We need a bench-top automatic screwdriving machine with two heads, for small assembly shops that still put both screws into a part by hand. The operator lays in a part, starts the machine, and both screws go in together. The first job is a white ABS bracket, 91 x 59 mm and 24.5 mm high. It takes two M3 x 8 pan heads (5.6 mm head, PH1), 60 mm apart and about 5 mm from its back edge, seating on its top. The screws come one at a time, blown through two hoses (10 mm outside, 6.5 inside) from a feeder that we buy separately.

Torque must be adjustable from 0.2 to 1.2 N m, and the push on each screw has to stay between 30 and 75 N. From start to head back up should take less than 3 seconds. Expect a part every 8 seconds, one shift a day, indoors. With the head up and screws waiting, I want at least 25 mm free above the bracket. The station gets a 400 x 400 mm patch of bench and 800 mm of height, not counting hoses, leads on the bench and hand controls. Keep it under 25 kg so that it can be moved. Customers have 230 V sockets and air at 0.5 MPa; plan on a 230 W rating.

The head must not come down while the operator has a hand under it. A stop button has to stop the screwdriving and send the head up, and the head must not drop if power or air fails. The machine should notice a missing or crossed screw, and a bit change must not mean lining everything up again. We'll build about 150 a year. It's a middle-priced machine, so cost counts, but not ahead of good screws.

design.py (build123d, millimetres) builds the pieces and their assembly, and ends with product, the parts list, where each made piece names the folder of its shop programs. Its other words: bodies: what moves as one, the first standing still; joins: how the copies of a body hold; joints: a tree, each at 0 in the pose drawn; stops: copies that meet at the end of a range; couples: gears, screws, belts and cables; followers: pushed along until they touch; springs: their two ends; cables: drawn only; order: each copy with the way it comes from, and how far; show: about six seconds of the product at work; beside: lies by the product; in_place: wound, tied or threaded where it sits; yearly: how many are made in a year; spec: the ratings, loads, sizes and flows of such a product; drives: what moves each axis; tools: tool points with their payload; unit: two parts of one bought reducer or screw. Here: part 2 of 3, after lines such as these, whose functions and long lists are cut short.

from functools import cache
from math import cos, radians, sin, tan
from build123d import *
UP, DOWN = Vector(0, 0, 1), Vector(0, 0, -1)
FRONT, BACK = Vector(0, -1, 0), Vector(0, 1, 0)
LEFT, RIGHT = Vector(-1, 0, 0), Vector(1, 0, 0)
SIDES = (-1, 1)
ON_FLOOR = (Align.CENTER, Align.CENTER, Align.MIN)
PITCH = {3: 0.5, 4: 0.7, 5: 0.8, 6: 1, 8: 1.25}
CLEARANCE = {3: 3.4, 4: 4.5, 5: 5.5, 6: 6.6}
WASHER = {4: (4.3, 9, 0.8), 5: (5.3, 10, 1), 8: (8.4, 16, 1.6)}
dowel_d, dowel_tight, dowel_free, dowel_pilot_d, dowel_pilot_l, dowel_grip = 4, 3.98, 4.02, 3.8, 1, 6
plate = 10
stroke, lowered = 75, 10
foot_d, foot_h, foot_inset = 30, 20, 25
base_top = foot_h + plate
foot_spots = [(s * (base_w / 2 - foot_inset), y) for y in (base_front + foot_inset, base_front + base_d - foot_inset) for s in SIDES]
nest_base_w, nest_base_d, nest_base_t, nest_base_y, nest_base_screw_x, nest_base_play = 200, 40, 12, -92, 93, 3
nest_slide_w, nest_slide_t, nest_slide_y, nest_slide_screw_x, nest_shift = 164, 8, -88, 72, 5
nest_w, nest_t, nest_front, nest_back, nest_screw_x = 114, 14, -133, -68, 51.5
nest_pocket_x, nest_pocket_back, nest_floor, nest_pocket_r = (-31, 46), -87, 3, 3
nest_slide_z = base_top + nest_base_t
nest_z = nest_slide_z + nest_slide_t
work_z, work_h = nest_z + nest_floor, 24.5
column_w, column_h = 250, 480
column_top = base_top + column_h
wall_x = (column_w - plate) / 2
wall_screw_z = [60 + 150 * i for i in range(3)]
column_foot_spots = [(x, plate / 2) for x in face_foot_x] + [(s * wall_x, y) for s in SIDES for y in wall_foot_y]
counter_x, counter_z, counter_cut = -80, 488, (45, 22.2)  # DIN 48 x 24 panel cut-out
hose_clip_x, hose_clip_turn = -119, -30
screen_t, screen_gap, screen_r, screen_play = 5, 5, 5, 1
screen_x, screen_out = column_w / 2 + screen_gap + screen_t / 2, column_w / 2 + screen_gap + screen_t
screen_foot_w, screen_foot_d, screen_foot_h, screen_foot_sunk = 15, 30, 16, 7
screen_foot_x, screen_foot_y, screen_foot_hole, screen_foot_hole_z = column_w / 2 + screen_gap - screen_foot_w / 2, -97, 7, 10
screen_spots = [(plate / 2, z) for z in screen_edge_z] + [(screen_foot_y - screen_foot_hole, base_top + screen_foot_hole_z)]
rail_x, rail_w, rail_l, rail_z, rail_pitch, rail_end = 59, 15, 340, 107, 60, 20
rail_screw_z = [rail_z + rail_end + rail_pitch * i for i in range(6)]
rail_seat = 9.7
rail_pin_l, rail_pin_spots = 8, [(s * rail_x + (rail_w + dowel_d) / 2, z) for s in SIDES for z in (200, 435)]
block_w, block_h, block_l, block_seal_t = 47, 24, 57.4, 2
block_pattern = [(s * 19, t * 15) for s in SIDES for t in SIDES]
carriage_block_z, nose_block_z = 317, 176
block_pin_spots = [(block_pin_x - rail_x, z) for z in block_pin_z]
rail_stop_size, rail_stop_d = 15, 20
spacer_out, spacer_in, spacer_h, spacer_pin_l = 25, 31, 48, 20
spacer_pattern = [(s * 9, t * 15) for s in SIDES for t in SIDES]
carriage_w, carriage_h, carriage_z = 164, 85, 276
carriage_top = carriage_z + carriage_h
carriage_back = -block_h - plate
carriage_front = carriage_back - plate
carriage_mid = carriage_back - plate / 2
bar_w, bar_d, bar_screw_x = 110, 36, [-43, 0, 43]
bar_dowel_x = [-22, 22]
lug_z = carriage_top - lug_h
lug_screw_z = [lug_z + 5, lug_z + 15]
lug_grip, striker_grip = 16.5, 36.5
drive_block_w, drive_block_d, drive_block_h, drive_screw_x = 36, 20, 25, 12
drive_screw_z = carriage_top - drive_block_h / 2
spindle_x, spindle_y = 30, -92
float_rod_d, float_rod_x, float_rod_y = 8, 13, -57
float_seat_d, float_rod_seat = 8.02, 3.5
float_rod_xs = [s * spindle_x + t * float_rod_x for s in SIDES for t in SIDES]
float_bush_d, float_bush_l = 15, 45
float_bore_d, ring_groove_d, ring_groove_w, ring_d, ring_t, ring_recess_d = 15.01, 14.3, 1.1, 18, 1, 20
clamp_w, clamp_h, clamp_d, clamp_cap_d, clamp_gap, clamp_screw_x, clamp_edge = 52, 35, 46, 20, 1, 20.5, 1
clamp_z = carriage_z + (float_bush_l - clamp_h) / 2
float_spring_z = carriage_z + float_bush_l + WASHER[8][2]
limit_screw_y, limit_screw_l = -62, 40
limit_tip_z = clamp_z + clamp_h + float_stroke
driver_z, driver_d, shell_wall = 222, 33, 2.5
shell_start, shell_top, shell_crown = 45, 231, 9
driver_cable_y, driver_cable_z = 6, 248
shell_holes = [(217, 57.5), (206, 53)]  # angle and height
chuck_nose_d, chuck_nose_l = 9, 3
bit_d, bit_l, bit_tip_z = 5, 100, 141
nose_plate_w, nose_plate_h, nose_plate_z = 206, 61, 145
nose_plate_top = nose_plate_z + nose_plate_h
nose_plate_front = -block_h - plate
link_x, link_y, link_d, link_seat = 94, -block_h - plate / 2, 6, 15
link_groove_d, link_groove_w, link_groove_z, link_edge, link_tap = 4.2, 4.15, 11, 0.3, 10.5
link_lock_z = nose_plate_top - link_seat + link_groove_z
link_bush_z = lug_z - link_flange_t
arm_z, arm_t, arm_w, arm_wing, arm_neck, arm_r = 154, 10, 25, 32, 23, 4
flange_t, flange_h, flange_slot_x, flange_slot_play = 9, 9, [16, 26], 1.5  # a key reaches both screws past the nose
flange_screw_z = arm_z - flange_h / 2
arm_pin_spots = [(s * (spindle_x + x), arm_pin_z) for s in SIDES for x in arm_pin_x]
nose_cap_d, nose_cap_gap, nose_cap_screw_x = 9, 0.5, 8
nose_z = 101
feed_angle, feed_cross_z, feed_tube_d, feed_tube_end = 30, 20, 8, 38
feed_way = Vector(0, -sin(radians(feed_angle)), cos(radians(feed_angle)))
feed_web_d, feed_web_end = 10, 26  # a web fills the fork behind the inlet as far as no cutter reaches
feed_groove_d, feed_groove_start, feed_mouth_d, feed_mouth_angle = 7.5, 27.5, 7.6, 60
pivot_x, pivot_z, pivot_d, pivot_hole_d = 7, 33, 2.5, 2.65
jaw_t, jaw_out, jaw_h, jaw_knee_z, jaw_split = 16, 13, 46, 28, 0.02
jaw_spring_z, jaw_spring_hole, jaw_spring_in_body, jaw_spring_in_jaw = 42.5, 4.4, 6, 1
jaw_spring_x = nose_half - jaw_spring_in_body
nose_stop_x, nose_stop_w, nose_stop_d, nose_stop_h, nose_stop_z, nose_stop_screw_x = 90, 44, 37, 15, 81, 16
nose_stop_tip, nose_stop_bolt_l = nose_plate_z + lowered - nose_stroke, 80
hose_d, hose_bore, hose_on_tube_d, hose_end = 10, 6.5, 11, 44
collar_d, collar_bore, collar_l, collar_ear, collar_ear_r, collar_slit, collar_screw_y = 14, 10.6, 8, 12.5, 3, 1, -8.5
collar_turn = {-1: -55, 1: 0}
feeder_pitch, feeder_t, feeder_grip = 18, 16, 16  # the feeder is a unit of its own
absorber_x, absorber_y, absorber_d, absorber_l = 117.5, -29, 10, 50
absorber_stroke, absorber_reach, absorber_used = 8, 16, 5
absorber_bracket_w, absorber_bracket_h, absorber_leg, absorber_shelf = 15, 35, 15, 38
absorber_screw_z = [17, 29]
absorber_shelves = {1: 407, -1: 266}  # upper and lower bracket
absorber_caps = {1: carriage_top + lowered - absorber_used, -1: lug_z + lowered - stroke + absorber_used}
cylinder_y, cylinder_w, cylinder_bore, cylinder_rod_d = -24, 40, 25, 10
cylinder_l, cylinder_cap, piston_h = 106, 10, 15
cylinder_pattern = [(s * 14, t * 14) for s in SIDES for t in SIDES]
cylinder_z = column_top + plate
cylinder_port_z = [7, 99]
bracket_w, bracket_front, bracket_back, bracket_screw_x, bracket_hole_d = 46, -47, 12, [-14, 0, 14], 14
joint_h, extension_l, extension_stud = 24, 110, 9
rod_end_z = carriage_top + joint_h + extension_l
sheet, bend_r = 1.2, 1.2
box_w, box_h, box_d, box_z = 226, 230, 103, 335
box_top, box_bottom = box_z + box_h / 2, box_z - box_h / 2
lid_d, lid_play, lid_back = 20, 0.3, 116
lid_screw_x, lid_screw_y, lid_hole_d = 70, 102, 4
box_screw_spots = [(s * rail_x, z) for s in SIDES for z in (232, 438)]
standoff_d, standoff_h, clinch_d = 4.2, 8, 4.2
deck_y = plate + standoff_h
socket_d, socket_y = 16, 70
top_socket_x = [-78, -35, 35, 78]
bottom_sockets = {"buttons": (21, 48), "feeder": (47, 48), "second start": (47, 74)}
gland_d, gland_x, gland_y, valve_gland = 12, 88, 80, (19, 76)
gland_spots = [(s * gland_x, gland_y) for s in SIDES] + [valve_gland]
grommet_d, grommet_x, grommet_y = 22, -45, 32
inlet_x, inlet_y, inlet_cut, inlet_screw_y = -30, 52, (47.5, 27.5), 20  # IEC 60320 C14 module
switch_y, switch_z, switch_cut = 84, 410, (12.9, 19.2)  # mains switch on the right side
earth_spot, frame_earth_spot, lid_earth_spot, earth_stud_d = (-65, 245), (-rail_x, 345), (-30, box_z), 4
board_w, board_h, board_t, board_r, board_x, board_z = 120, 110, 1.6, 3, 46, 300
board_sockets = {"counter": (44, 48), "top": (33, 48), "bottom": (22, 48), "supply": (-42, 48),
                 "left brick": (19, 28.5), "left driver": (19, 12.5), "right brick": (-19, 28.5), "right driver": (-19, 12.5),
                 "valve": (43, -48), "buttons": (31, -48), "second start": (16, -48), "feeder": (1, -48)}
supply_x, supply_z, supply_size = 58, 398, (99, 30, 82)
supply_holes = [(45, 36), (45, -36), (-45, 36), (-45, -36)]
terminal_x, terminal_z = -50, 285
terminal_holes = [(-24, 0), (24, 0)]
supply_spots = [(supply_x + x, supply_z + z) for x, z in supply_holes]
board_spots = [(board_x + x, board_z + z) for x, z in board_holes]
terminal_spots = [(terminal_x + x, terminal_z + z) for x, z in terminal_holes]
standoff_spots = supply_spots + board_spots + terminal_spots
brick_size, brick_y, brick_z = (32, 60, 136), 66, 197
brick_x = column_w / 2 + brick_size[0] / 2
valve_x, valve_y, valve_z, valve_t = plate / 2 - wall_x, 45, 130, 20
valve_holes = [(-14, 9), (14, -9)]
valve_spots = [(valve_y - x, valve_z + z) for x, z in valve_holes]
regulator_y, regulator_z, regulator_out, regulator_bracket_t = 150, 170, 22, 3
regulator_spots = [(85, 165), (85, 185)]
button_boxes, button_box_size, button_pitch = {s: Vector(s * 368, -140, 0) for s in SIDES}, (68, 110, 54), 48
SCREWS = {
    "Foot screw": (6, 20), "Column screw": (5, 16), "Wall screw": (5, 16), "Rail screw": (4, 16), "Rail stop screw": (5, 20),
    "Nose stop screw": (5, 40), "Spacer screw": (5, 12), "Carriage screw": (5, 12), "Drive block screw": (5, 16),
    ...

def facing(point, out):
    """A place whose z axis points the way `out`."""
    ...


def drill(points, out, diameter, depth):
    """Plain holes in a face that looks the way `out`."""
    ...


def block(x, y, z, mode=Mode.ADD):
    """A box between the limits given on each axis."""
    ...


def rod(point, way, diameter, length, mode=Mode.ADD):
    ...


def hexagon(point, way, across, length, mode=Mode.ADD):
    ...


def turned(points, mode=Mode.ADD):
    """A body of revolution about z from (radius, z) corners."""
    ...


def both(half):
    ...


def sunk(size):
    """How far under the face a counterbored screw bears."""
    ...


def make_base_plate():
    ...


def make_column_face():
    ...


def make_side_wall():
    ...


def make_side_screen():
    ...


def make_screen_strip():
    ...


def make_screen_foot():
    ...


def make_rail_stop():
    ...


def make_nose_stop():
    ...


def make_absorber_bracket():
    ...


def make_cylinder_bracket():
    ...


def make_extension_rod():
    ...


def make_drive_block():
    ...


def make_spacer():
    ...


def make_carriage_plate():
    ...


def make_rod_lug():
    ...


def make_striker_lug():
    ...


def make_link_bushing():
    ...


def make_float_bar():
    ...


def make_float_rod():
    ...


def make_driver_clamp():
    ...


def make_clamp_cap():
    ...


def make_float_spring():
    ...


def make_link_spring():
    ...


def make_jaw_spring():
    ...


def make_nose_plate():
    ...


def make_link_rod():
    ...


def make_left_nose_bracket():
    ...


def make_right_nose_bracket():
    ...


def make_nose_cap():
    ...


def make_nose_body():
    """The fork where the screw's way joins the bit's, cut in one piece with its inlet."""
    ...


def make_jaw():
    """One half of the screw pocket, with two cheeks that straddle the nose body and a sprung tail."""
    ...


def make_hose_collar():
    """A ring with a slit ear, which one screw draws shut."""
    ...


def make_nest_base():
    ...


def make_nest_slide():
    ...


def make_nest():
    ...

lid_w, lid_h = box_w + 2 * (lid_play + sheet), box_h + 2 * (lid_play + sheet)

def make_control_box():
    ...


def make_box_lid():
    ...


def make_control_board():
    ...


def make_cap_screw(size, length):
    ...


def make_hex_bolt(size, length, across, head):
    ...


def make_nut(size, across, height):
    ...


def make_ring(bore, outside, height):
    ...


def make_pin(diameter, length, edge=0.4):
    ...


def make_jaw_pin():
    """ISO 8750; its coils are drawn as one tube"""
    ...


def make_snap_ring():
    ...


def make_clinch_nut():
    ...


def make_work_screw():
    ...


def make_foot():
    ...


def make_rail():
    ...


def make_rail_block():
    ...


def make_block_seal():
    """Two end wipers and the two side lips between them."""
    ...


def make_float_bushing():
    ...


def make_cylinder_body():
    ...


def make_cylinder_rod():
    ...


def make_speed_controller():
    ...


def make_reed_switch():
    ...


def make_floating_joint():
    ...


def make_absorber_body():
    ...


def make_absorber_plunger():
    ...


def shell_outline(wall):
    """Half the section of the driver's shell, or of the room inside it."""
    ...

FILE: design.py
def driver_shell(side):
    with BuildPart() as part:
        revolve(shell_outline(0), Axis.Z)
        for z in (97, 101.5, 106, 110.5):  # grip rings
            turned([(16.2, z), (17.2, z - 2), (17.2, z + 2)], Mode.SUBTRACT)
        with BuildSketch(Plane.YZ):  # cheeks beside the lever
            with BuildLine():
                Spline((-16, 200), (-21, 190), (-23.5, 166), (-15, 150))
                Line((-15, 150), (-16, 200))
            make_face()
        extrude(amount=9, both=True)
        with BuildSketch(Plane.XY.offset(shell_top - 8)):  # hanger
            with Locations((0, -9)):
                RectangleRounded(19, 10, 3)
        extrude(amount=17)
        with BuildSketch(Plane.YZ):
            with Locations((-9, shell_top + 7)):
                SlotOverall(20, 10, rotation=90)
            with Locations((-9, shell_top + 12.5)):
                Circle(2, mode=Mode.SUBTRACT)
        extrude(amount=3, both=True)
        revolve(shell_outline(shell_wall), Axis.Z, mode=Mode.SUBTRACT)
        for z, r in ((118, 15.5), (148, 16.8)):  # ribs round the motor
            turned([(14, z), (r, z), (r, z + 2), (14, z + 2)])
        block(both(6.2), (-30, -18), (140, 199), Mode.SUBTRACT)
        rod((0, driver_cable_y, shell_top - 8), UP, 11, 20, Mode.SUBTRACT)
        for angle, z in shell_holes:
            out = RIGHT.rotate(Axis.Z, angle)
            with BuildSketch(Plane(origin=out * driver_d / 2 + UP * z, z_dir=out)):
                Circle(1)
            extrude(amount=-1.5, mode=Mode.SUBTRACT)
        block((0, -side * 30), both(40), (0, 300), Mode.SUBTRACT)
    return part.part


def make_driver_lever():
    with BuildPart() as part:
        with BuildSketch(Plane.YZ):
            with BuildLine():
                Polyline((-22.5, 189), (-22.5, 198), (-18, 198), (-18, 184))
                Spline((-18, 184), (-22.5, 165), (-23.5, 148), (-23, 128))
                Line((-23, 128), (-27.5, 128))
                Spline((-27.5, 128), (-28, 148), (-27, 166), (-22.5, 189))
            make_face()
        extrude(amount=6, both=True)
        block(both(7), (-27, -24), (128, 160))
    return part.part


def make_driver_gear_case():
    """Ring gear and clutch housing, with the plain bearing of the spindle."""
    with BuildPart() as part:
        turned([(10.5, 22), (11.5, 22), (11.5, 30), (12.5, 30), (12.5, 38), (14.5, 38), (15.5, 40), (15.5, shell_start), (14, shell_start),
                (14, 105), (11.5, 105), (11.5, 83), (5.03, 83), (5.03, 66), (10.5, 66)])
    return part.part


def make_torque_ring():
    with BuildPart() as part:
        turned([(5.03, 8.5), (12.5, 8.5), (13, 9), (13, 29.5), (12.5, 30), (11.5, 30), (11.5, 22), (5.03, 22)])
        with PolarLocations(13.3, 24):
            with Locations((0, 0, 8)):
                Cylinder(0.7, 17, align=ON_FLOOR, mode=Mode.SUBTRACT)
    return part.part


def make_driver_spindle():
    """Quick chuck, output shaft and planet carrier."""
    grip = bit_tip_z + bit_l - driver_z
    with BuildPart() as part:
        turned([(0, 0), (7, 0), (8, 1), (8, 8.4), (5, 8.4), (5, 83.1), (11, 83.1), (11, 103), (2.6, 103), (2.6, 90), (0, 90)])
        rod((0, 0, 0), DOWN, chuck_nose_d, chuck_nose_l)
        drill([(0, 0, -chuck_nose_l)], DOWN, bit_d, chuck_nose_l + grip - 6)
        block(both(bit_d / 2), both(1.25), (grip - 6, grip), Mode.SUBTRACT)
        turned([(bit_d / 2 - 0.4, grip - 11), (3, grip - 12.2), (3, grip - 9.8)])  # the chuck's sprung balls
    return part.part


def make_driver_stator():
    with BuildPart() as part:
        turned([(2.03, 105), (14, 105), (14, 156), (2.03, 156), (2.03, 151), (7.3, 151), (7.3, 110), (2.03, 110)])
    return part.part


def make_driver_rotor():
    with BuildPart() as part:
        turned([(0, 92), (2.5, 92), (2.5, 104), (2, 104), (2, 110.1), (7, 110.1), (7, 150.9), (2, 150.9), (2, 158), (0, 158)])
    return part.part


def make_driver_board():
    """Hall commutation, braking and the clutch switch."""
    with BuildPart() as part:
        block(both(0.8), both(13), (160, 212))
        block(both(0.8), (5, 13), (156, 160))
        block((0.8, 5), both(9), (170, 182))
        rod((0.8, 0, 200), RIGHT, 8, 11)
    return part.part


def make_driver_sleeve():
    with BuildPart() as part:
        turned([(3, shell_top - 6), (5.5, shell_top - 6), (5.5, shell_top + 1), (8, shell_top + 1), (6.5, driver_cable_z), (3, driver_cable_z)])
    return part.part


def make_bit():
    with BuildPart() as part:
        turned([(0, 0), (0.4, 0), (bit_d / 2, 4.2), (bit_d / 2, bit_l), (0, bit_l)])
        turned([(bit_d / 2 - 0.45, bit_l - 11), (3, bit_l - 12.3), (3, bit_l - 9.7)], Mode.SUBTRACT)
        for s in SIDES:
            block(both(3), (s * 1.25, s * 3), (bit_l - 6, bit_l), Mode.SUBTRACT)
            for t in SIDES:
                block((s * 0.35, s * 3), (t * 0.35, t * 3), (0, 4), Mode.SUBTRACT)
    return part.part


# ---------------------------------------------------------------- bought: electrics and air

def make_counter():
    with BuildPart() as part:
        with BuildSketch(Plane.XZ):
            Rectangle(counter_cut[0] - 0.2, counter_cut[1] - 0.2)
        extrude(amount=-48)
        block(both(24), (-2.5, 0), both(12))
        block(both(21.5), (-2.5, -2), both(9.5), Mode.SUBTRACT)  # the field inside the bezel
        block((-9, 19), (-2, -1.7), (-5, 5), Mode.SUBTRACT)
        block((-10, 20), (-1.7, -1.4), (-6, 6), Mode.SUBTRACT)
        block((-18, -14), (-2.8, -2), (-6, 3))
    return part.part


def make_counter_display():
    with BuildPart() as part:
        block((-10, 20), (-1.7, -1.4), (-6, 6))
    return part.part


def make_counter_clip():
    with BuildPart() as part:
        with BuildSketch(Plane.XZ):
            RectangleRounded(52, 29, 2)
            Rectangle(counter_cut[0] - 0.2, counter_cut[1] - 0.2, mode=Mode.SUBTRACT)
        extrude(amount=-8)
    return part.part


def make_power_brick():
    w, d, h = brick_size
    with BuildPart() as part:
        Box(w, d, h, align=ON_FLOOR)
        fillet(part.edges(), 2)
        with BuildSketch(Plane.YZ):  # seam between the two shells
            with Locations((0, h / 2)):
                Rectangle(d, h)
                RectangleRounded(d - 1, h - 1, 1.5, mode=Mode.SUBTRACT)
        extrude(amount=0.3, both=True, mode=Mode.SUBTRACT)
        rod((0, 0, h - 1), UP, socket_d + 3, 3)
        rod((0, 0, h), UP, socket_d, 8)
        turned([(0, 1), (7, 1), (7, -8), (5.5, -9), (4.5, -28), (0, -28)])
    return part.part


def make_panel_socket():
    with BuildPart() as part:
        turned([(0, -10), (socket_d / 2, -10), (socket_d / 2, 0), (9.5, 0), (9.5, 2), (socket_d / 2, 2), (socket_d / 2, 8), (0, 8)])
    return part.part


def make_straight_plug():
    with BuildPart() as part:
        turned([(socket_d / 2, -6), (10, -6), (10, 3), (8.5, 4), (8.5, 8), (9.5, 9), (9.5, 13), (7.5, 15), (7, 28), (0, 28), (0, 0.6), (socket_d / 2, 0.6)])
    return part.part


def make_angled_plug():
    with BuildPart() as part:
        turned([(socket_d / 2, -6), (10, -6), (10, 0), (8, 2), (8, 11), (6, 13), (0, 13), (0, 0.6), (socket_d / 2, 0.6)])
        rod((7, 0, 6.5), RIGHT, 12, 17)
    return part.part


def make_gland():
    with BuildPart() as part:
        turned([(0, -8), (gland_d / 2, -8), (gland_d / 2, 5.5), (8.4, 5.5), (8.4, 16), (6, 22), (0, 22)])
        hexagon((0, 0, 0), UP, 15, 3.5)
        rod((0, 0, -8), UP, 6.5, 30, Mode.SUBTRACT)
    return part.part


def make_grommet():
    r = grommet_d / 2
    with BuildPart() as part:
        turned([(r - 2, 2), (r + 2, 2), (r + 2, 0), (r, 0), (r, -sheet), (r + 0.8, -sheet), (r - 0.5, -sheet - 3), (r - 2, -sheet - 3)])
    return part.part


def make_mains_inlet():
    w, d = inlet_cut
    with BuildPart() as part:
        block(both(w / 2 - 0.2), both(d / 2 - 0.2), (0, 24))
        block(both(w / 2 + 3), both(inlet_screw_y + 5), (-3, 0))
        block((-2, 22), both(10), (-3, 12), Mode.SUBTRACT)
        block((-21, -11), both(9), (-4, -3))  # fuse drawer
        for y in (-7, 0, 7):
            block((8, 14), (y - 0.4, y + 0.4), (24, 32))
        drill([(0, s * inlet_screw_y, 0) for s in SIDES], UP, CLEARANCE[3], 3)
    return part.part


def make_mains_switch():
    """Snap-in rocker; the panel's face is z = 0."""
    w, h = switch_cut[0] / 2 - 0.1, switch_cut[1] / 2 - 0.1
    with BuildPart() as part:
        block(both(w), both(h), (-11, 0))
        block(both(7.5), both(10.5), (0, 2))
        block(both(4), both(4), (-17, -11))
        with BuildSketch(Plane.YZ):
            Polygon((-8.3, 2), (8.3, 2), (8.3, 5), (0, 3), (-8.3, 2.5), align=None)
            Polygon((-h, -7), (h, -7), (h + 0.5, -sheet), (-h - 0.5, -sheet), align=None)
        extrude(amount=5, both=True)
    return part.part


def make_mains_connector():
    with BuildPart() as part:
        block(both(12), both(10.02), (-20, 15))  # the grip of its contacts is drawn as a tight fit
        chamfer(part.edges().filter_by(Axis.Z), 2)
        turned([(0, -20), (7, -20), (4.5, -42), (0, -42)])
    return part.part


def make_mains_plug():
    with BuildPart() as part:
        block(both(16), (-30, 0), both(10))
        fillet(part.edges(), 4)
        rod((0, 0, 0), BACK, 11, 14)
        for x, z in ((-7, -4), (7, -4), (0, 5)):
            block((x - 0.8, x + 0.8), (-48, -30), (z - 3, z + 3))
    return part.part


def make_earth_lug():
    with BuildPart() as part:
        rod((0, 0, 0), UP, 8, 0.8)
        block((0, 14), both(2), (0, 0.8))
        rod((9, 0, 2), RIGHT, 4, 8)
        rod((0, 0, 0), UP, 4.3, 0.8, Mode.SUBTRACT)
    return part.part


def make_power_supply():
    w, d, h = supply_size
    with BuildPart() as part:
        block(both(w / 2), (0, d), both(h / 2))
        block((-w / 2, 14 - w / 2), (14, d), both(h / 2), Mode.SUBTRACT)
        for x, z in supply_holes:
            block((x - 6, x + 6), (1.5, d), (z - 6, z + 6), Mode.SUBTRACT)
        drill([(x, 0, z) for x, z in supply_holes], FRONT, CLEARANCE[3], 1.5)
        for z in range(-24, 25, 6):
            block((-25, 30), (d - 1, d), (z - 1.5, z + 1.5), Mode.SUBTRACT)
    return part.part


def make_terminal_block():
    with BuildPart() as part:
        block(both(29), (0, 3), both(11))
        block(both(19), (0, 18), both(11))
        for x in (-6.3, 6.3):
            block((x - 0.5, x + 0.5), (15, 18), both(11), Mode.SUBTRACT)
        drill([(x, 0, z) for x, z in terminal_holes], FRONT, CLEARANCE[3], 3)
    return part.part


def make_valve():
    """5/2 valve with its coil, three push-in fittings and two silencers; a pilot check on top holds the head up when the air fails."""
    y = valve_t / 2
    with BuildPart() as part:
        block(both(27.5), (0, valve_t), both(13.5))
        block((-60, -27.5), (0, 22), both(12))
        block(both(15), (1, valve_t - 1), (13.5, 29.5))
        for x in (-7, 7):
            rod((x, y, 29.5), UP, 11, 12)
        rod((0, y, -13.5), DOWN, 13, 16)
        for x in (-14, 14):
            rod((x, y, -13.5), DOWN, 10, 12)
        drill([(x, 0, z) for x, z in valve_holes], FRONT, CLEARANCE[3], valve_t)
    return part.part


def make_regulator():
    """Filter regulator with gauge, shut-off slide, soft-start valve, two elbows and its bracket; x = 0 lies on the wall."""
    x, holes = regulator_out, [(regulator_bracket_t, y - regulator_y, z - regulator_z) for y, z in regulator_spots]
    with BuildPart() as part:
        block((regulator_bracket_t, 2 * x - regulator_bracket_t), both(20), both(17))
        fillet(part.edges().filter_by(Axis.Z), 4)
        block((0, regulator_bracket_t), (holes[0][1] - 8, 16), (holes[0][2] - 8, holes[1][2] + 8))
        rod((x, 0, 17), UP, 28, 36)
        rod((x, 0, -17), DOWN, 32, 52)
        rod((x, 0, -69), DOWN, 8, 10)
        rod((2 * x - regulator_bracket_t, 0, 0), RIGHT, 38, 16)
        rod((x, -20, 0), FRONT, 20, 22)
        rod((x, -31, 0), LEFT, 13, 18)
        rod((x, 20, 0), BACK, 20, 26)
        rod((x, 46, 0), BACK, 13, 14)
        rod((x, 53, 0), DOWN, 13, 22)
        drill(holes, RIGHT, CLEARANCE[4], regulator_bracket_t)
    return part.part


def make_air_coupling():
    with BuildPart() as part:
        turned([(0, 0), (7, 0), (7, 20), (4, 20), (4, 26), (5.5, 27), (5.5, 32), (3.8, 34), (3.8, 42), (0, 42)])
    return part.part


def tie(across, along):
    with BuildSketch() as band:
        SlotOverall(along + 2.4, across + 2.4)
        SlotOverall(along, across, mode=Mode.SUBTRACT)
    extrude(band.sketch, 2.2, both=True)


def make_hose_tie():
    with BuildPart() as part:
        tie(hose_d + 0.4, 2 * hose_d + 1.4)
        block((hose_d + 1, hose_d + 6), both(2.5), both(2.8))
    return part.part


def make_hose_clip():
    """A screw-on saddle with its tie; the tie's axis is z."""
    with BuildPart() as part:
        tie(hose_d + 0.4, 2 * hose_d + 1.4)
        block((-hose_d - 3, -hose_d - 1), (-2, 24), (-10, 2.2))
        drill([(-hose_d - 1, 19, -5)], RIGHT, CLEARANCE[4], 2)
    return part.part


def make_hose_end():
    """The stretch of hose that lies on the inlet; its z is that of the inlet."""
    start, low, high = feed_web_end + 0.2, feed_groove_start, feed_groove_start + collar_l
    tube, groove, wide, squeezed = feed_tube_d / 2, feed_groove_d / 2, hose_on_tube_d / 2, collar_bore / 2 + 0.02
    with BuildPart() as part:
        turned([(tube, start), (wide, start), (wide, low - 0.5), (squeezed, low), (squeezed, high), (wide, high + 0.5), (wide, feed_tube_end),
                (hose_d / 2, hose_end), (hose_bore / 2, hose_end), (tube, feed_tube_end), (tube, high), (groove, high), (groove, low), (tube, low)])
    return part.part


def make_feeder_coupling():
    """Two push-in sockets, whose collets bite the hoses."""
    centres = [(s * feeder_pitch / 2, 0, -2) for s in SIDES]
    with BuildPart() as part:
        block(both(feeder_pitch), both(feeder_t / 2), (0, 36))
        fillet(part.edges().filter_by(Axis.Z), 3)
        for centre in centres:
            rod(centre, UP, 14, 2)
        drill(centres, DOWN, hose_d, feeder_grip + 2)
        drill(centres, DOWN, hose_bore, 38)
    return part.part


def make_button_base():
    w, d, h = button_box_size
    with BuildPart() as part:
        Box(w, d, h / 2, align=ON_FLOOR)
        fillet(part.edges().filter_by(Axis.Z), 6)
        block(both(w / 2 - 3), both(d / 2 - 3), (3, h), Mode.SUBTRACT)
        rod((0, d / 2, 12), BACK, 14, 16)
        drill([(s * 22, 0, 3) for s in SIDES], UP, CLEARANCE[4], 3)  # for the wood screws into the bench
    return part.part


def make_button_cover(spots):
    w, d, h = button_box_size
    with BuildPart() as part:
        block(both(w / 2), both(d / 2), (h / 2, h))
        fillet(part.edges().filter_by(Axis.Z), 6)
        fillet(part.edges().group_by(Axis.Z)[-1], 3)
        block(both(w / 2 - 3), both(d / 2 - 3), (0, h - 3), Mode.SUBTRACT)
        drill([(0, y, h) for y in spots], UP, 22, 3)
    return part.part


def make_button(head_d, height):
    with BuildPart() as part:
        turned([(0, -40), (11, -40), (11, 0), (14.5, 0), (14.5, 6), (11, 7), (11, height - 7), (head_d / 2, height - 7),
                (head_d / 2, height - 3), (head_d / 2 - 4, height), (0, height)])
    return part.part


def make_workpiece():
    """The customer's bracket; its origin lies midway between the two screws, on its underside."""
    left, right = nest_pocket_x[0] + nest_shift + 0.2, nest_pocket_x[1] + nest_shift - 0.2
    back = nest_pocket_back - spindle_y - 0.2
    with BuildPart() as part:
        block((left, right), (-54, back), (0, 3))
        block((left, right), (back - 5, back), (0, work_h))
        fillet(part.edges().filter_by(Axis.Z).group_by(Axis.Y)[-1], nest_pocket_r)
        block((-3, 24), (-54, -45), (0, 3), Mode.SUBTRACT)
        block((-40, left + 4), (-4.5, back), (nest_t - nest_floor, work_h))
        rod((spindle_x, 0, 0), UP, 9, work_h)
        drill([(s * spindle_x, 0, work_h) for s in SIDES], UP, 3, 10)
    return part.part


# ---------------------------------------------------------------- cable ways

def way(diameter, finish, start, *stations):
    """A cable through stations (x, y, z), or (x, y, z, direction), or either with a body's name in front."""
    rows = [s if isinstance(s[0], str) else ("frame", *s) for s in (start, *stations)]
    points = [Vector(*r[1:4]) for r in rows]
    through = []
    for i, row in enumerate(rows):
        heading = Vector(row[4]) if len(row) > 4 else (points[i + 1] - points[i]).normalized() + (points[i] - points[i - 1]).normalized()
        if points[i].Z < diameter / 2 + 1.1:  # it lies on the bench
            heading = Vector(heading.X, heading.Y, 0)
        through.append([row[0], [round(v, 2) for v in points[i]], [round(v, 3) for v in heading.normalized()]])
    return {"d": diameter, "finish": finish, "through": through}


def on_board(name, leaving, pin=0):
    x, y = board_sockets[name]
    return board_x - x + pin, deck_y + board_t + 7, board_z + y, BACK if leaving else FRONT


def on_feed(side, along):
    return Vector(side * spindle_x, spindle_y, nose_z + feed_cross_z) + feed_way * along


hose_tie_place = Plane(origin=(-50, -152, 394.5), x_dir=(0.9, 0, 0.44), z_dir=(-0.38, 0.5, 0.78))
hose_clip_place = Plane(Pos(hose_clip_x, plate / 2, column_top) * Rot(0, 0, hose_clip_turn)
                        * Plane(origin=(-5, -19, hose_d + 3), x_dir=UP, z_dir=LEFT).location)
bench_tie_place = Plane(origin=(-156, -284, hose_d / 2 + 1.4), x_dir=(0.8, -0.6, 0), z_dir=(-0.6, -0.8, 0))
feeder_place = Plane(origin=(-380, -245, feeder_t / 2), x_dir=FRONT, z_dir=LEFT)


def in_tie(place, side):
    return (*(place.origin + place.x_dir * side * (hose_d / 2 + 0.25)), place.z_dir)


def hose(side, rising, crossing, falling, lying):
    socket = feeder_place.origin + feeder_place.x_dir * side * feeder_pitch / 2
    return way(hose_d, "clear", ("nose", *on_feed(side, hose_end), feed_way), ("nose", *on_feed(side, 65), feed_way),
               *[("nose", *p) for p in rising], ("nose", *in_tie(hose_tie_place, side)), *crossing, in_tie(hose_clip_place, side), *falling,
               in_tie(bench_tie_place, side), *lying, *[(*(socket + LEFT * along), LEFT) for along in (-10, feeder_grip)])


if __name__ == "__main__":
    def screw(name):
        return make_cap_screw(*SCREWS[name])

    def screws(name, out, points):
        return [facing(p, out) * screw(name) for p in points]

    side_wall, rail_stop, absorber_bracket, spacer, float_bar = make_side_wall(), make_rail_stop(), make_absorber_bracket(), make_spacer(), make_float_bar()
    float_rod, driver_clamp, clamp_cap, link_rod, nose_cap = make_float_rod(), make_driver_clamp(), make_clamp_cap(), make_link_rod(), make_nose_cap()
    nose_body, jaw, hose_collar, hose_stretch = make_nose_body(), make_jaw(), make_hose_collar(), make_hose_end()
    float_coil, link_coil, jaw_coil = make_float_spring(), make_link_spring(), make_jaw_spring()
    foot, rail, rail_block, block_seal = make_foot(), make_rail(), make_rail_block(), make_block_seal()
    float_bushing, snap_ring, link_bushing, dowel = make_float_bushing(), make_snap_ring(), make_link_bushing(), make_pin(dowel_d, 2 * dowel_grip)
    absorber_body, absorber_plunger, absorber_nut = make_absorber_body(), make_absorber_plunger(), make_nut(absorber_d, 12.7, 3)
    left_shell, right_shell, lever, gear_case, torque_ring = driver_shell(-1), driver_shell(1), make_driver_lever(), make_driver_gear_case(), make_torque_ring()
    spindle, stator, rotor, driver_board, sleeve, bit = make_driver_spindle(), make_driver_stator(), make_driver_rotor(), make_driver_board(), make_driver_sleeve(), make_bit()
    speed_controller, reed_switch, brick, panel_socket, socket_nut = make_speed_controller(), make_reed_switch(), make_power_brick(), make_panel_socket(), make_nut(socket_d, 19, 3)
    straight_plug, angled_plug, gland, gland_nut, grommet = make_straight_plug(), make_angled_plug(), make_gland(), make_nut(gland_d, 18, 6), make_grommet()
    m4_nut, m4_washer, m5_washer, m8_washer = make_nut(4, 7, 3.2), make_ring(*WASHER[4]), make_ring(*WASHER[5]), make_ring(*WASHER[8])
    pivot_pin, limit_screw = make_jaw_pin(), make_hex_bolt(4, limit_screw_l, 7, 2.8)
    standoff, clinch_nut, work_screw, hose_tie = make_ring(3, standoff_d, standoff_h), make_clinch_nut(), make_work_screw(), make_hose_tie()
    side_screen, screen_strip, screen_foot = make_side_screen(), make_screen_strip(), make_screen_foot()

    blocks = [(s * rail_x, z) for z in (nose_block_z, carriage_block_z) for s in SIDES]
    drivers = [Pos(s * spindle_x, spindle_y, driver_z) for s in SIDES]
    noses = [Pos(s * spindle_x, spindle_y, nose_z) for s in SIDES]
    jaws = [nose * Rot(0, 0, turn) for nose in noses for turn in (180, 0)]
    collars = [facing(on_feed(s, feed_groove_start), feed_way) * Rot(0, 0, collar_turn[s]) for s in SIDES]
    bars = {-1: Pos(0, carriage_back, carriage_z) * Rot(0, 180, 0), 1: Pos(0, carriage_back, carriage_top)}
    absorbers = [facing((absorber_x, absorber_y, z + way_up * absorber_reach), DOWN * way_up) for way_up, z in absorber_caps.items()]
    ports = [facing((0, cylinder_y - cylinder_w / 2, cylinder_z + z), FRONT) * Rot(0, 0, turn) for z, turn in zip(cylinder_port_z, (0, 90))]
    sockets = [facing((x, socket_y, box_top), UP) for x in top_socket_x] + [facing((x, y, box_bottom), DOWN) for x, y in bottom_sockets.values()]
    glands = [facing((x, y, box_bottom), DOWN) for x, y in gland_spots]
    lid_nuts = [(s * lid_screw_x, lid_screw_y, box_z + t * (box_h / 2 - sheet), t) for t in SIDES for s in SIDES]
    inlet_spots = [(inlet_x, inlet_y + s * inlet_screw_y) for s in SIDES]
    nest_base_spots = [(s * nest_base_screw_x, nest_base_y) for s in SIDES]
    nest_slide_spots = [(s * nest_slide_screw_x, nest_slide_y) for s in SIDES]
    earth_stud, earth_lug, earth_washer = make_pin(earth_stud_d, 12, 0.2), make_earth_lug(), make_ring(4.3, 8, 0.5)
    earth_studs = [facing((earth_spot[0], plate, earth_spot[1]), BACK), facing((lid_earth_spot[0], lid_back, lid_earth_spot[1]), FRONT)]
    frame_earth = facing((frame_earth_spot[0], plate, frame_earth_spot[1]), BACK) * Rot(0, 0, 90)
    brick_top = brick_z + brick_size[2]

    assembly = Compound(children=[
        Pos(0, 0, base_top) * make_base_plate(),  # Base plate-1
        *[Pos(x, y, 0) * foot for x, y in foot_spots],  # Foot
        *screws("Foot screw", DOWN, [(x, y, 9) for x, y in foot_spots]),  # Foot screw
        Pos(0, 0, base_top) * make_column_face(),  # Column face-1
        *[Pos(s * wall_x, plate, base_top) * side_wall for s in SIDES],  # Side wall
        *screws("Wall screw", FRONT, [(s * wall_x, sunk(5), z) for s in SIDES for z in wall_screw_z]),  # Wall screw
        *screws("Column screw", DOWN, [(x, y, foot_h + sunk(5)) for x, y in column_foot_spots]),  # Column screw
        *[Pos(s * rail_x, 0, rail_z - rail_stop_size / 2) * rail_stop for s in SIDES],  # Rail stop
        *screws("Rail stop screw", FRONT, [(s * rail_x, 7 - rail_stop_d, rail_z - rail_stop_size / 2) for s in SIDES]),  # Rail stop screw
        *[facing((x, dowel_grip, z), FRONT) * make_pin(dowel_d, rail_pin_l) for x, z in rail_pin_spots],  # Rail pin
        *[Pos(s * rail_x, 0, rail_z) * rail for s in SIDES],  # Rail
        *screws("Rail screw", FRONT, [(s * rail_x, -rail_seat, z) for s in SIDES for z in rail_screw_z]),  # Rail screw
        *[Pos(x, 0, z) * rail_block for x, z in blocks],  # Rail block
        *[Pos(x, 0, z) * block_seal for x, z in blocks],  # Block seal
        Pos(nose_stop_x, 0, nose_stop_z) * make_nose_stop(),  # Nose stop-1
        *screws("Nose stop screw", FRONT, [(nose_stop_x + s * nose_stop_screw_x, sunk(5) - nose_stop_d, nose_stop_z + nose_stop_h / 2) for s in SIDES]),  # Nose stop screw
        facing((nose_stop_x, link_y, nose_stop_tip - nose_stop_bolt_l), DOWN) * make_hex_bolt(8, nose_stop_bolt_l, 13, 5.3),  # Stop bolt-1
        Pos(nose_stop_x, link_y, nose_stop_z + nose_stop_h) * make_nut(8, 13, 4),  # Stop nut-1
        *[Pos(absorber_x, 0, z) * Rot(0, 90 - 90 * way_up, 0) * absorber_bracket for way_up, z in absorber_shelves.items()],  # Absorber bracket
        *screws("Absorber screw", FRONT, [(absorber_x, sunk(4) - absorber_leg, z + way_up * h) for way_up, z in absorber_shelves.items() for h in absorber_screw_z]),  # Absorber screw
        *[place * absorber_body for place in absorbers],  # Absorber body
        *[place * absorber_plunger for place in absorbers],  # Absorber plunger
        *[facing((absorber_x, absorber_y, z + way_up * plate), UP * way_up) * absorber_nut for way_up, z in absorber_shelves.items()],  # Absorber nut
        Pos(0, 0, column_top) * make_cylinder_bracket(),  # Cylinder bracket-1
        *screws("Cylinder bracket screw", UP, [(x, plate / 2, cylinder_z - sunk(5)) for x in bracket_screw_x]),  # Cylinder bracket screw
        Pos(0, cylinder_y, cylinder_z) * make_cylinder_body(),  # Cylinder body-1
        Pos(0, cylinder_y, rod_end_z) * make_cylinder_rod(),  # Cylinder rod-1
        *screws("Cylinder screw", DOWN, [(x, cylinder_y + y, column_top + 6.5) for x, y in cylinder_pattern]),  # Cylinder screw
        *[place * speed_controller for place in ports],  # Speed controller
        *[Pos(0, cylinder_y + cylinder_w / 2, cylinder_z + cylinder_cap + piston_h / 2 + z) * reed_switch for z in (0, stroke)],  # Reed switch
        Pos(0, cylinder_y, carriage_top + joint_h) * make_extension_rod(),  # Extension rod-1
        Pos(0, cylinder_y, carriage_top) * make_floating_joint(),  # Floating joint-1
        Pos(0, carriage_back, carriage_top) * make_drive_block(),  # Drive block-1
        *screws("Drive block screw", FRONT, [(s * drive_screw_x, carriage_front + sunk(5), drive_screw_z) for s in SIDES]),  # Drive block screw
        *[Pos(s * rail_x, -block_h, carriage_block_z) * Rot(0, 90 + 90 * s, 0) * spacer for s in SIDES],  # Spacer
        *[facing((x, (spacer_pin_l - plate) / 2 - block_h, carriage_block_z + z), FRONT) * make_pin(dowel_d, spacer_pin_l) for x, z in block_pin_spots],  # Spacer pin
        *screws("Spacer screw", FRONT, [(s * rail_x + x, carriage_back + sunk(5), carriage_block_z + z) for s in SIDES for x, z in block_pattern]),  # Spacer screw
        Pos(0, carriage_back, carriage_z) * make_carriage_plate(),  # Carriage plate-1

        *screws("Carriage screw", FRONT, [(s * rail_x + x, carriage_front + sunk(5), carriage_block_z + z) for s in SIDES for x, z in spacer_pattern]),  # Carriage screw
        Pos(-carriage_w / 2, carriage_front, lug_z) * make_rod_lug(),  # Rod lug-1
        *screws("Lug screw", LEFT, [(-carriage_w / 2 - lug_grip, carriage_mid, z) for z in lug_screw_z]),  # Lug screw
        Pos(carriage_w / 2, carriage_front, lug_z) * make_striker_lug(),  # Striker lug-1
        *screws("Striker screw", RIGHT, [(carriage_w / 2 + striker_grip, carriage_mid, z) for z in lug_screw_z]),  # Striker screw
        *[Pos(s * link_x, link_y, link_bush_z) * link_bushing for s in SIDES],  # Link bushing
        *[place * Pos(x, -plate / 2, -dowel_grip) * dowel for place in bars.values() for x in bar_dowel_x],  # Bar dowel
        *[place * float_bar for place in bars.values()],  # Float bar
        *[place * Pos(x, -plate / 2, plate) * screw("Bar screw") for place in bars.values() for x in bar_screw_x],  # Bar screw
        *[Pos(x, float_rod_y, carriage_z - float_rod_seat) * float_rod for x in float_rod_xs],  # Float rod
        *[place * Pos(x, float_rod_y - carriage_back, plate - sunk(4)) * screw("Float rod screw") for place in bars.values() for x in float_rod_xs],  # Float rod screw
        *[Pos(x, float_rod_y, carriage_z + float_bush_l) * m8_washer for x in float_rod_xs],  # Spring washer
        *[Pos(x, float_rod_y, float_spring_z) * float_coil for x in float_rod_xs],  # Float spring
        *[Pos(s * spindle_x, limit_screw_y, limit_tip_z + limit_screw_l) * limit_screw for s in SIDES],  # Limit screw
        *[Pos(s * spindle_x, limit_screw_y, carriage_top + plate) * m4_nut for s in SIDES],  # Limit nut
        *[Pos(s * spindle_x, spindle_y, clamp_z) * driver_clamp for s in SIDES],  # Driver clamp
        *[Pos(x, float_rod_y, carriage_z) * float_bushing for x in float_rod_xs],  # Float bushing
        *[Pos(x, float_rod_y, clamp_z + z) * snap_ring for x in float_rod_xs for z in (ring_groove_w - ring_t, clamp_h - ring_groove_w)],  # Snap ring
        *[Pos(s * spindle_x, spindle_y, clamp_z) * clamp_cap for s in SIDES],  # Clamp cap
        *screws("Clamp screw", FRONT, [(s * spindle_x + t * clamp_screw_x, spindle_y - clamp_cap_d + sunk(4), clamp_z + clamp_h / 2) for s in SIDES for t in SIDES]),  # Clamp screw
        *[place * left_shell for place in drivers],  # Driver left shell
        *[place * right_shell for place in drivers],  # Driver right shell
        *[place * lever for place in drivers],  # Driver lever
        *[place * gear_case for place in drivers],  # Driver gear case
        *[place * torque_ring for place in drivers],  # Driver torque ring
        *[place * stator for place in drivers],  # Driver stator
        *[place * driver_board for place in drivers],  # Driver board
        *[place * Pos(0, driver_cable_y, 0) * sleeve for place in drivers],  # Driver sleeve
        *[place * rotor for place in drivers],  # Driver rotor
        *[place * spindle for place in drivers],  # Driver spindle
        *[Pos(s * spindle_x, spindle_y, bit_tip_z) * bit for s in SIDES],  # Bit
        Pos(0, -block_h, nose_plate_z) * make_nose_plate(),  # Nose plate-1
        *[facing((x, -block_h - dowel_grip, nose_block_z + z), BACK) * dowel for x, z in block_pin_spots],  # Block pin
        *[facing((x, nose_plate_front + dowel_grip, z), FRONT) * dowel for x, z in arm_pin_spots],  # Arm pin
        *screws("Nose plate screw", FRONT, [(s * rail_x + x, nose_plate_front + sunk(5), nose_block_z + z) for s in SIDES for x, z in block_pattern]),  # Nose plate screw
        *[Pos(s * link_x, link_y, nose_plate_top - link_seat) * link_rod for s in SIDES],  # Link rod
        *[Pos(s * link_x, link_y, nose_plate_top) * link_coil for s in SIDES],  # Link spring
        *[Pos(s * link_x, link_y, carriage_top) * m4_washer for s in SIDES],  # Link washer
        *screws("Link head screw", UP, [(s * link_x, link_y, carriage_top + WASHER[4][2]) for s in SIDES]),  # Link head screw
        *[facing((s * (link_x + link_groove_d / 2 + SCREWS["Link lock screw"][1]), link_y, link_lock_z), RIGHT * s) * screw("Link lock screw") for s in SIDES],  # Link lock screw
        Pos(-spindle_x, spindle_y, arm_z) * make_left_nose_bracket(),  # Left nose bracket-1
        Pos(spindle_x, spindle_y, arm_z) * make_right_nose_bracket(),  # Right nose bracket-1
        *screws("Nose bracket screw", FRONT, [(s * (spindle_x + x), nose_plate_front - flange_t, flange_screw_z) for s in SIDES for x in flange_slot_x]),  # Nose bracket screw
        *[Pos(s * spindle_x, spindle_y, arm_z) * nose_cap for s in SIDES],  # Nose cap
        *screws("Nose cap screw", FRONT, [(s * spindle_x + t * nose_cap_screw_x, spindle_y - nose_cap_d + sunk(3), arm_z + arm_t / 2) for s in SIDES for t in SIDES]),  # Nose cap screw
        *[place * nose_body for place in noses],  # Nose body
        *[place * jaw for place in jaws],  # Jaw
        *[place * facing((pivot_x, -jaw_t / 2, pivot_z), BACK) * pivot_pin for place in jaws],  # Jaw pin
        *[place * facing((jaw_spring_x, 0, jaw_spring_z), RIGHT) * jaw_coil for place in jaws],  # Jaw spring
        *[facing(on_feed(s, 0), feed_way) * hose_stretch for s in SIDES],  # Hose end
        *[place * hose_collar for place in collars],  # Hose collar
        *[place * facing((collar_d / 2, collar_screw_y, collar_l / 2), RIGHT) * screw("Collar screw") for place in collars],  # Collar screw
        *[place.location * hose_tie for place in (hose_tie_place, bench_tie_place)],  # Hose tie
        hose_clip_place.location * make_hose_clip(),  # Hose clip-1
        Pos(hose_clip_x, plate / 2, column_top + 2) * screw("Hose clip screw"),  # Hose clip screw-1
        feeder_place.location * make_feeder_coupling(),  # Feeder coupling-1
        Pos(0, nest_base_y, base_top) * make_nest_base(),  # Nest base-1
        *[Pos(x, y, nest_slide_z) * m5_washer for x, y in nest_base_spots],  # Nest washer
        *screws("Nest base screw", UP, [(x, y, nest_slide_z + WASHER[5][2]) for x, y in nest_base_spots]),  # Nest base screw
        Pos(nest_shift, nest_slide_y, nest_slide_z) * make_nest_slide(),  # Nest slide-1
        *[Pos(x, y, nest_z) * m5_washer for x, y in nest_slide_spots],  # Nest washer
        *screws("Nest slide screw", UP, [(x, y, nest_z + WASHER[5][2]) for x, y in nest_slide_spots]),  # Nest slide screw
        Pos(nest_shift, spindle_y, nest_z) * make_nest(),  # Nest-1
        *screws("Nest screw", UP, [(nest_shift + s * nest_screw_x, spindle_y, nest_z + nest_t) for s in SIDES]),  # Nest screw
        *[Pos(s * screen_foot_x, screen_foot_y, base_top) * screen_foot for s in SIDES],  # Screen foot
        *screws("Screen foot screw", UP, [(s * screen_foot_x, screen_foot_y + screen_foot_hole, base_top + screen_foot_h - screen_foot_sunk) for s in SIDES]),  # Screen foot screw
        *[Pos(s * (column_w + screen_gap) / 2, 0, base_top) * screen_strip for s in SIDES],  # Screen strip
        *[Pos(s * screen_x, 0, base_top) * side_screen for s in SIDES],  # Side screen
        *[facing((s * screen_out, y, z), RIGHT * s) * m4_washer for s in SIDES for y, z in screen_spots],  # Screen washer
        *[facing((s * (screen_out + WASHER[4][2]), y, z), RIGHT * s) * screw("Screen screw") for s in SIDES for y, z in screen_spots],  # Screen screw
        Pos(0, spindle_y, work_z) * make_workpiece(),  # Workpiece-1
        *[Pos(s * spindle_x, spindle_y, work_z + work_h) * work_screw for s in SIDES],  # Work screw
        Pos(counter_x, 0, counter_z) * make_counter(),  # Counter-1
        Pos(counter_x, 0, counter_z) * make_counter_display(),  # Counter display-1
        Pos(counter_x, plate, counter_z) * make_counter_clip(),  # Counter clip-1
        *[Pos(s * brick_x, brick_y, brick_z) * brick for s in SIDES],  # Power brick
        Pos(column_w / 2, regulator_y, regulator_z) * make_regulator(),  # Filter regulator-1
        *screws("Regulator screw", RIGHT, [(column_w / 2 + regulator_bracket_t, y, z) for y, z in regulator_spots]),  # Regulator screw
        Pos(valve_x, valve_y, valve_z) * Rot(0, 0, -90) * make_valve(),  # Valve-1
        *screws("Valve screw", RIGHT, [(valve_x + valve_t, y, z) for y, z in valve_spots]),  # Valve screw
        facing((-130, 345, 7), BACK) * make_air_coupling(),  # Air coupling-1
        Pos(0, plate, box_z) * make_control_box(),  # Control box-1
        *screws("Box screw", BACK, [(x, plate + sheet, z) for x, z in box_screw_spots]),  # Box screw
        *[facing((x, plate, z), BACK) * standoff for x, z in standoff_spots],  # Standoff
        *[facing((x, y, z), DOWN * t) * clinch_nut for x, y, z, t in lid_nuts],  # Clinch nut
        *[Pos(x, y, box_bottom + sheet) * clinch_nut for x, y in inlet_spots],  # Clinch nut
        *[place * earth_stud for place in earth_studs],  # Earth stud
        *[place * Pos(0, 0, sheet) * earth_lug for place in (*earth_studs, frame_earth)],  # Earth lug
        *[place * Pos(0, 0, sheet + 0.8) * earth_washer for place in (*earth_studs, frame_earth)],  # Earth washer
        *[place * Pos(0, 0, sheet + 1.3) * m4_nut for place in earth_studs],  # Earth nut
        frame_earth * Pos(0, 0, sheet + 1.3) * screw("Earth screw"),  # Earth screw-1
        Pos(supply_x, deck_y, supply_z) * make_power_supply(),  # Power supply-1
        *screws("Supply screw", BACK, [(x, deck_y + 1.5, z) for x, z in supply_spots]),  # Supply screw
        Plane(origin=(board_x, deck_y, board_z), x_dir=LEFT, z_dir=BACK).location * make_control_board(),  # Control board-1
        *screws("Board screw", BACK, [(x, deck_y + board_t, z) for x, z in board_spots]),  # Board screw
        Pos(terminal_x, deck_y, terminal_z) * make_terminal_block(),  # Terminal block-1
        *screws("Terminal screw", BACK, [(x, deck_y + 3, z) for x, z in terminal_spots]),  # Terminal screw
        Pos(inlet_x, inlet_y, box_bottom) * make_mains_inlet(),  # Mains inlet-1
        *screws("Inlet screw", DOWN, [(x, y, box_bottom - 3) for x, y in inlet_spots]),  # Inlet screw
        facing((box_w / 2, switch_y, switch_z), RIGHT) * make_mains_switch(),  # Mains switch-1
        Pos(inlet_x + 10, inlet_y, box_bottom - 3) * make_mains_connector(),  # Mains connector-1
        Pos(-262, 75, 10) * make_mains_plug(),  # Mains plug-1
        *[place * panel_socket for place in sockets],  # Panel socket
        *[place * Pos(0, 0, -sheet - 3) * socket_nut for place in sockets],  # Socket nut
        *[Pos(s * brick_x, brick_y, brick_top + 8) * straight_plug for s in SIDES],  # Straight plug
        *[place * Pos(0, 0, 8) * straight_plug for place in sockets[1:3] + sockets[4:]],  # Straight plug
        facing((-40, 330, 10), FRONT) * straight_plug,  # Straight plug-8
        *[sockets[i] * Pos(0, 0, 8) * Rot(0, 0, turn) * angled_plug for i, turn in ((0, 180), (3, 0))],  # Angled plug
        *[place * gland for place in glands],  # Gland
        *[place * Pos(0, 0, -sheet - 6) * gland_nut for place in glands],  # Gland nut
        Pos(grommet_x, grommet_y, box_top) * grommet,  # Grommet-1
        Pos(0, lid_back, box_z) * Rot(0, 0, 180) * make_box_lid(),  # Box lid-1
        *[facing((x, y, box_z + t * lid_h / 2), UP * t) * screw("Lid screw") for x, y, z, t in lid_nuts],  # Lid screw
        Pos(button_boxes[1]) * make_button_base(),  # Button base-1
        Pos(button_boxes[1]) * make_button_cover(both(button_pitch / 2)),  # Button cover-1
        Pos(button_boxes[1] + (0, button_pitch / 2, button_box_size[2])) * make_button(40, 30),  # Stop button-1
        Pos(button_boxes[1] + (0, -button_pitch / 2, button_box_size[2])) * make_button(22.5, 15),  # Start button-1
        Pos(button_boxes[-1]) * make_button_base(),  # Left button base-1
        Pos(button_boxes[-1]) * make_button_cover([-button_pitch / 2]),  # Left button cover-1
        Pos(button_boxes[-1] + (0, -button_pitch / 2, button_box_size[2])) * make_button(22.5, 15),  # Left start button-1
    ])


def copies(name, *numbers):
    return [f"{name}-{n}" for n in numbers]


def each(name, count):
    return copies(name, *range(1, count + 1))


def put(names, out, travel):
    return {"put": names if isinstance(names, list) else [names], "from": list(out), "travel": travel}


def group(name, first, *steps):
    return {"group": name, "steps": [{"put": first if isinstance(first, list) else [first]}, *steps]}


def made(name, material="aluminium 6061-T6", finish="aluminium", **more):
    return {name: {"folder": name.lower().replace(" ", "_"), "material": material, "finish": finish, **more}}


def bought(name, sold_as, finish, material, grams, *threads, **more):
    return {name: {"bought": sold_as, "finish": finish, "material": material, "grams": grams, **({"threads": list(threads)} if threads else {}), **more}}


def thread(male, size, start, end, pitch=None):
    return {"male": male, "d": size, "pitch": pitch or PITCH[size], "from": list(start), "to": list(end)}


def driver_parts(n):
    return [f"Driver {part}-{n}" for part in ("left shell", "right shell", "lever", "gear case", "torque ring", "stator", "board", "sleeve")]


def block_parts(*numbers):
    return [name for n in numbers for name in (f"Rail block-{n}", f"Block seal-{n}")]


DRIVER = "inline electric screwdriver 32 V 48 W, wired for remote start and with torque signal: brushless motor with 16:1 planetary reducer and 0.2-1.2 N m clutch"
CYLINDER = "compact cylinder 25 x 75, double acting, magnetic piston"
ABSORBER = "shock absorber M10 x 1, 8 mm stroke, 4 J, with return spring"
BLOCK = "flanged ball block for size 15 profile rail, with end seals"
COUNTER = "panel counter 48 x 24, 24 V count input"
BUTTONS = "button box with latching stop button and start button, 24 V"
LEFT_BUTTON = "button box with one start button, two closing contacts, 24 V"
BUTTON_BOXES = [["Button base-1", "Button cover-1", "Stop button-1", "Start button-1"], ["Left button base-1", "Left button cover-1", "Left start button-1"]]
NAMES = {-1: "left", 1: "right"}
HEADS = [(1, -1, "left"), (2, 1, "right")]
JAWS = [(2 * n - 1 + k, n, s, t, f"{name} nose {NAMES[t]} jaw") for n, s, name in HEADS for k, t in enumerate(SIDES)]
PLUNGERS = [(1, 1, "upper plunger"), (2, -1, "lower plunger")]
driver_top = driver_z + driver_cable_z
plug_z = box_top + 36
socket_end = box_top - 10
lead_z = box_top + 14.5
valve_port_x, valve_top, valve_bottom = valve_x + valve_t / 2, valve_z + 41.5, valve_z - 29.5
regulator_x, switch_end = column_w / 2 + regulator_out, box_w / 2 - 17
supply_end = supply_x - supply_size[0] / 2 + 7

product = {
    "name": "Dual-head automatic screwdriving machine",
    "yearly": 150,
    "pieces": {
        **made("Base plate"), **made("Column face"), **made("Side wall"), **made("Rail stop"),
        **made("Nose stop", threads=[thread(False, 8, (0, link_y, 0), (0, link_y, nose_stop_h))]),
        **made("Absorber bracket", threads=[thread(False, absorber_d, (0, absorber_y, 0), (0, absorber_y, plate), 1)]),
        **made("Float bar", threads=[thread(False, 4, *[(s * spindle_x, limit_screw_y - carriage_back, z) for z in (0, plate)]) for s in SIDES]),
        **made("Cylinder bracket"), **made("Drive block"), **made("Spacer"), **made("Carriage plate"),
        **made("Rod lug"), **made("Striker lug"), **made("Driver clamp"), **made("Clamp cap"), **made("Nose plate"),
        **made("Left nose bracket"), **made("Right nose bracket"), **made("Nose cap"), **made("Nest"),
        **made("Nest base", finish="#1d1d20 anodised"), **made("Nest slide", finish="#1d1d20 anodised"),
        **made("Screen foot"), **made("Screen strip"), **made("Side screen", "polycarbonate (PC)", "clear"),
        **made("Extension rod", "stainless steel 303", "stainless steel"),
        **made("Float rod", "hardened shaft steel", "chrome"), **made("Link rod", "hardened shaft steel", "chrome"),
        **made("Float spring", "spring steel", "zinc steel"), **made("Link spring", "spring steel", "zinc steel"),
        **made("Jaw spring", "stainless steel 304", "stainless steel"),
        **made("Nose body", "stainless steel 420", "polished stainless steel"), **made("Link bushing", "acetal (POM)", "white plastic"),
        **made("Jaw", "stainless steel 420", "polished stainless steel"), **made("Hose collar", "stainless steel 303", "polished stainless steel"),
        **made("Control box", "steel DC01", "light grey paint"), **made("Box lid", "steel DC01", "light grey paint"),
        **made("Control board", "FR4", "green plastic"),
        **{name: {"bought": f"ISO4762 M{size}x{length}", "finish": "brass" if name == "Collar screw" else "stainless steel"}
           for name, (size, length) in SCREWS.items()},
        **{name: {"bought": f"ISO2338 {dowel_d}x{length}"} for name, length in (
            ("Rail pin", rail_pin_l), ("Spacer pin", spacer_pin_l), ("Bar dowel", 2 * dowel_grip), ("Block pin", 2 * dowel_grip), ("Arm pin", 2 * dowel_grip))},
        "Stop bolt": {"bought": f"ISO4017 M8x{nose_stop_bolt_l}"}, "Stop nut": {"bought": "ISO4035 M8"},
        "Limit screw": {"bought": f"ISO4017 M4x{limit_screw_l}"},
        "Limit nut": {"bought": "ISO4032 M4"}, "Earth nut": {"bought": "ISO4032 M4"}, "Gland nut": {"bought": "ISO4035 M12x1.5"},
        "Link washer": {"bought": "ISO7089 M4"}, "Screen washer": {"bought": "ISO7089 M4"}, "Nest washer": {"bought": "ISO7089 M5"}, "Spring washer": {"bought": "ISO7089 M8"},
        "Standoff": {"bought": f"STANDOFF M3x{standoff_h}"}, "Clinch nut": {"bought": "CLINCH M3"}, "Earth stud": {"bought": "STUD M4x12"},
        "Gland": {"bought": "GLAND M12", "finish": "black plastic"},
        "Work screw": {"bought": "ISO7045 M3x8"},
        **bought("Workpiece", "the customer's moulded bracket, loaded by hand", "white plastic", "ABS", 24,
                 *[thread(False, 3, (s * spindle_x, 0, work_h), (s * spindle_x, 0, work_h - 10)) for s in SIDES]),
        **bought("Foot", "machine foot 30 x 20 with steel washer", "black rubber", "rubber", 18),
        **bought("Rail", "profile rail size 15 x 340", "steel", "steel", 490),
        **bought("Rail block", BLOCK, "steel", "steel", 165, *[thread(False, 5, (x, -block_h, z), (x, 9 - block_h, z)) for x, z in block_pattern]),
        **bought("Block seal", BLOCK, "#d81e4a plastic", "POM", 3),
        **bought("Float bushing", "linear ball bushing LM8LUU 8 x 15 x 45", "steel", "steel", 31),
        **bought("Snap ring", "snap ring 15 x 1 for a shaft groove", "blackened steel", "spring steel", 0.7, flexible=True),
        **bought("Jaw pin", f"coiled spring pin ISO 8750 {pivot_d} x {jaw_t}", "stainless steel", "stainless steel", 0.4),
        **bought("Hose end", "screw feed hose 10 x 6.5, polyurethane", "clear", "TPU", 1),
        **bought("Cylinder body", CYLINDER, "aluminium", "aluminium", 290, *[thread(False, 6, (x, y, 0), (x, y, 18)) for x, y in cylinder_pattern],
                 *[thread(False, 5, (0, -cylinder_w / 2, z), (0, 6 - cylinder_w / 2, z)) for z in cylinder_port_z]),
        **bought("Cylinder rod", CYLINDER, "chrome", "steel", 80, thread(False, 6, (0, 0, 0), (0, 0, 12))),
        **bought("Speed controller", "meter-out speed controller M5, 6 mm tube", "brass", "brass", 22, thread(True, 5, (0, 0, 0), (0, 0, -4))),
        **bought("Reed switch", "cylinder reed switch 24 V with two-core lead and slot clamp", "black plastic", "PBT", 6),
        **bought("Floating joint", "floating joint M6, all steel", "blackened steel", "steel", 25, thread(True, 6, (0, 0, 0), (0, 0, -12)),
                 thread(False, 6, (0, 0, joint_h), (0, 0, joint_h - 10))),
        **bought("Absorber body", ABSORBER, "blackened steel", "steel", 22, thread(True, absorber_d, (0, 0, 0), (0, 0, -absorber_l), 1)),
        **bought("Absorber plunger", ABSORBER, "blackened steel", "steel", 3),
        **bought("Absorber nut", "lock nut M10 x 1, 12.7 across flats", "blackened steel", "steel", 2, thread(False, absorber_d, (0, 0, 0), (0, 0, 3), 1)),
        **bought("Driver left shell", DRIVER, "#f58a1f plastic", "ABS", 32), **bought("Driver right shell", DRIVER, "#f58a1f plastic", "ABS", 32),
        **bought("Driver lever", DRIVER, "black plastic", "ABS", 5), **bought("Driver gear case", DRIVER, "blackened steel", "steel", 150),
        **bought("Driver torque ring", DRIVER, "blackened steel", "steel", 40), **bought("Driver stator", DRIVER, "steel", "steel", 125),
        **bought("Driver board", DRIVER, "green plastic", "FR4", 12), **bought("Driver sleeve", DRIVER, "black rubber", "rubber", 4),
        **bought("Driver rotor", DRIVER, "steel", "steel", 48), **bought("Driver spindle", DRIVER, "blackened steel", "steel", 95),
        **bought("Bit", "screwdriver bit PH1, 5 mm shank x 100, hardened S2", "steel", "steel", 15),
        **bought("Counter", COUNTER, "#c9bca8 plastic", "ABS", 55), **bought("Counter display", COUNTER, "#4a4a42 plastic", "glass", 0.2),
        **bought("Counter clip", "panel mounting clip 48 x 24", "black plastic", "POM", 5),
        **bought("Power brick", "screwdriver power unit 230 V to 32 V 3 A 96 W, 5 A peak, double insulated, short-circuit proof", "black plastic", "ABS V0", 420,
                 thread(True, socket_d, (0, 0, brick_size[2] + 2), (0, 0, brick_size[2] + 8), 1)),
        **bought("Power supply", "enclosed power supply 230 V to 24 V 1.5 A 35 W", "zinc steel", "steel", 230),
        **bought("Terminal block", "shrouded terminal block, 3 poles, 250 V 15 A", "black plastic", "PA6 V0", 30),
        **bought("Valve", "5/2 solenoid valve 24 V 2.5 W, spring return, with pilot check block, fittings and silencers", "aluminium", "aluminium", 210),
        **bought("Filter regulator", "filter regulator G1/4, 40 um, 0.5 MPa, with gauge, shut-off slide and soft-start valve", "dark grey paint", "aluminium", 430),
        **bought("Air coupling", "quick coupling plug for 8 mm tube", "steel", "steel", 25),
        **bought("Mains inlet", "IEC C14 mains inlet 250 V with 3.15 A slow fuse", "black plastic", "PA6 V0", 28),
        **bought("Mains switch", "double-pole mains rocker switch 250 V 6 A, snap-in", "black plastic", "PA6 V0", 6),
        **bought("Mains connector", "IEC C13 connector 250 V 10 A", "black plastic", "PVC", 30),
        **bought("Mains plug", "earthed mains plug 250 V 10 A", "black plastic", "PVC", 40),
        **bought("Earth washer", "toothed lock washer DIN 6798 A M4", "zinc steel", "steel", 0.2),
        **bought("Earth lug", "ring terminal M4", "zinc steel", "copper", 1),
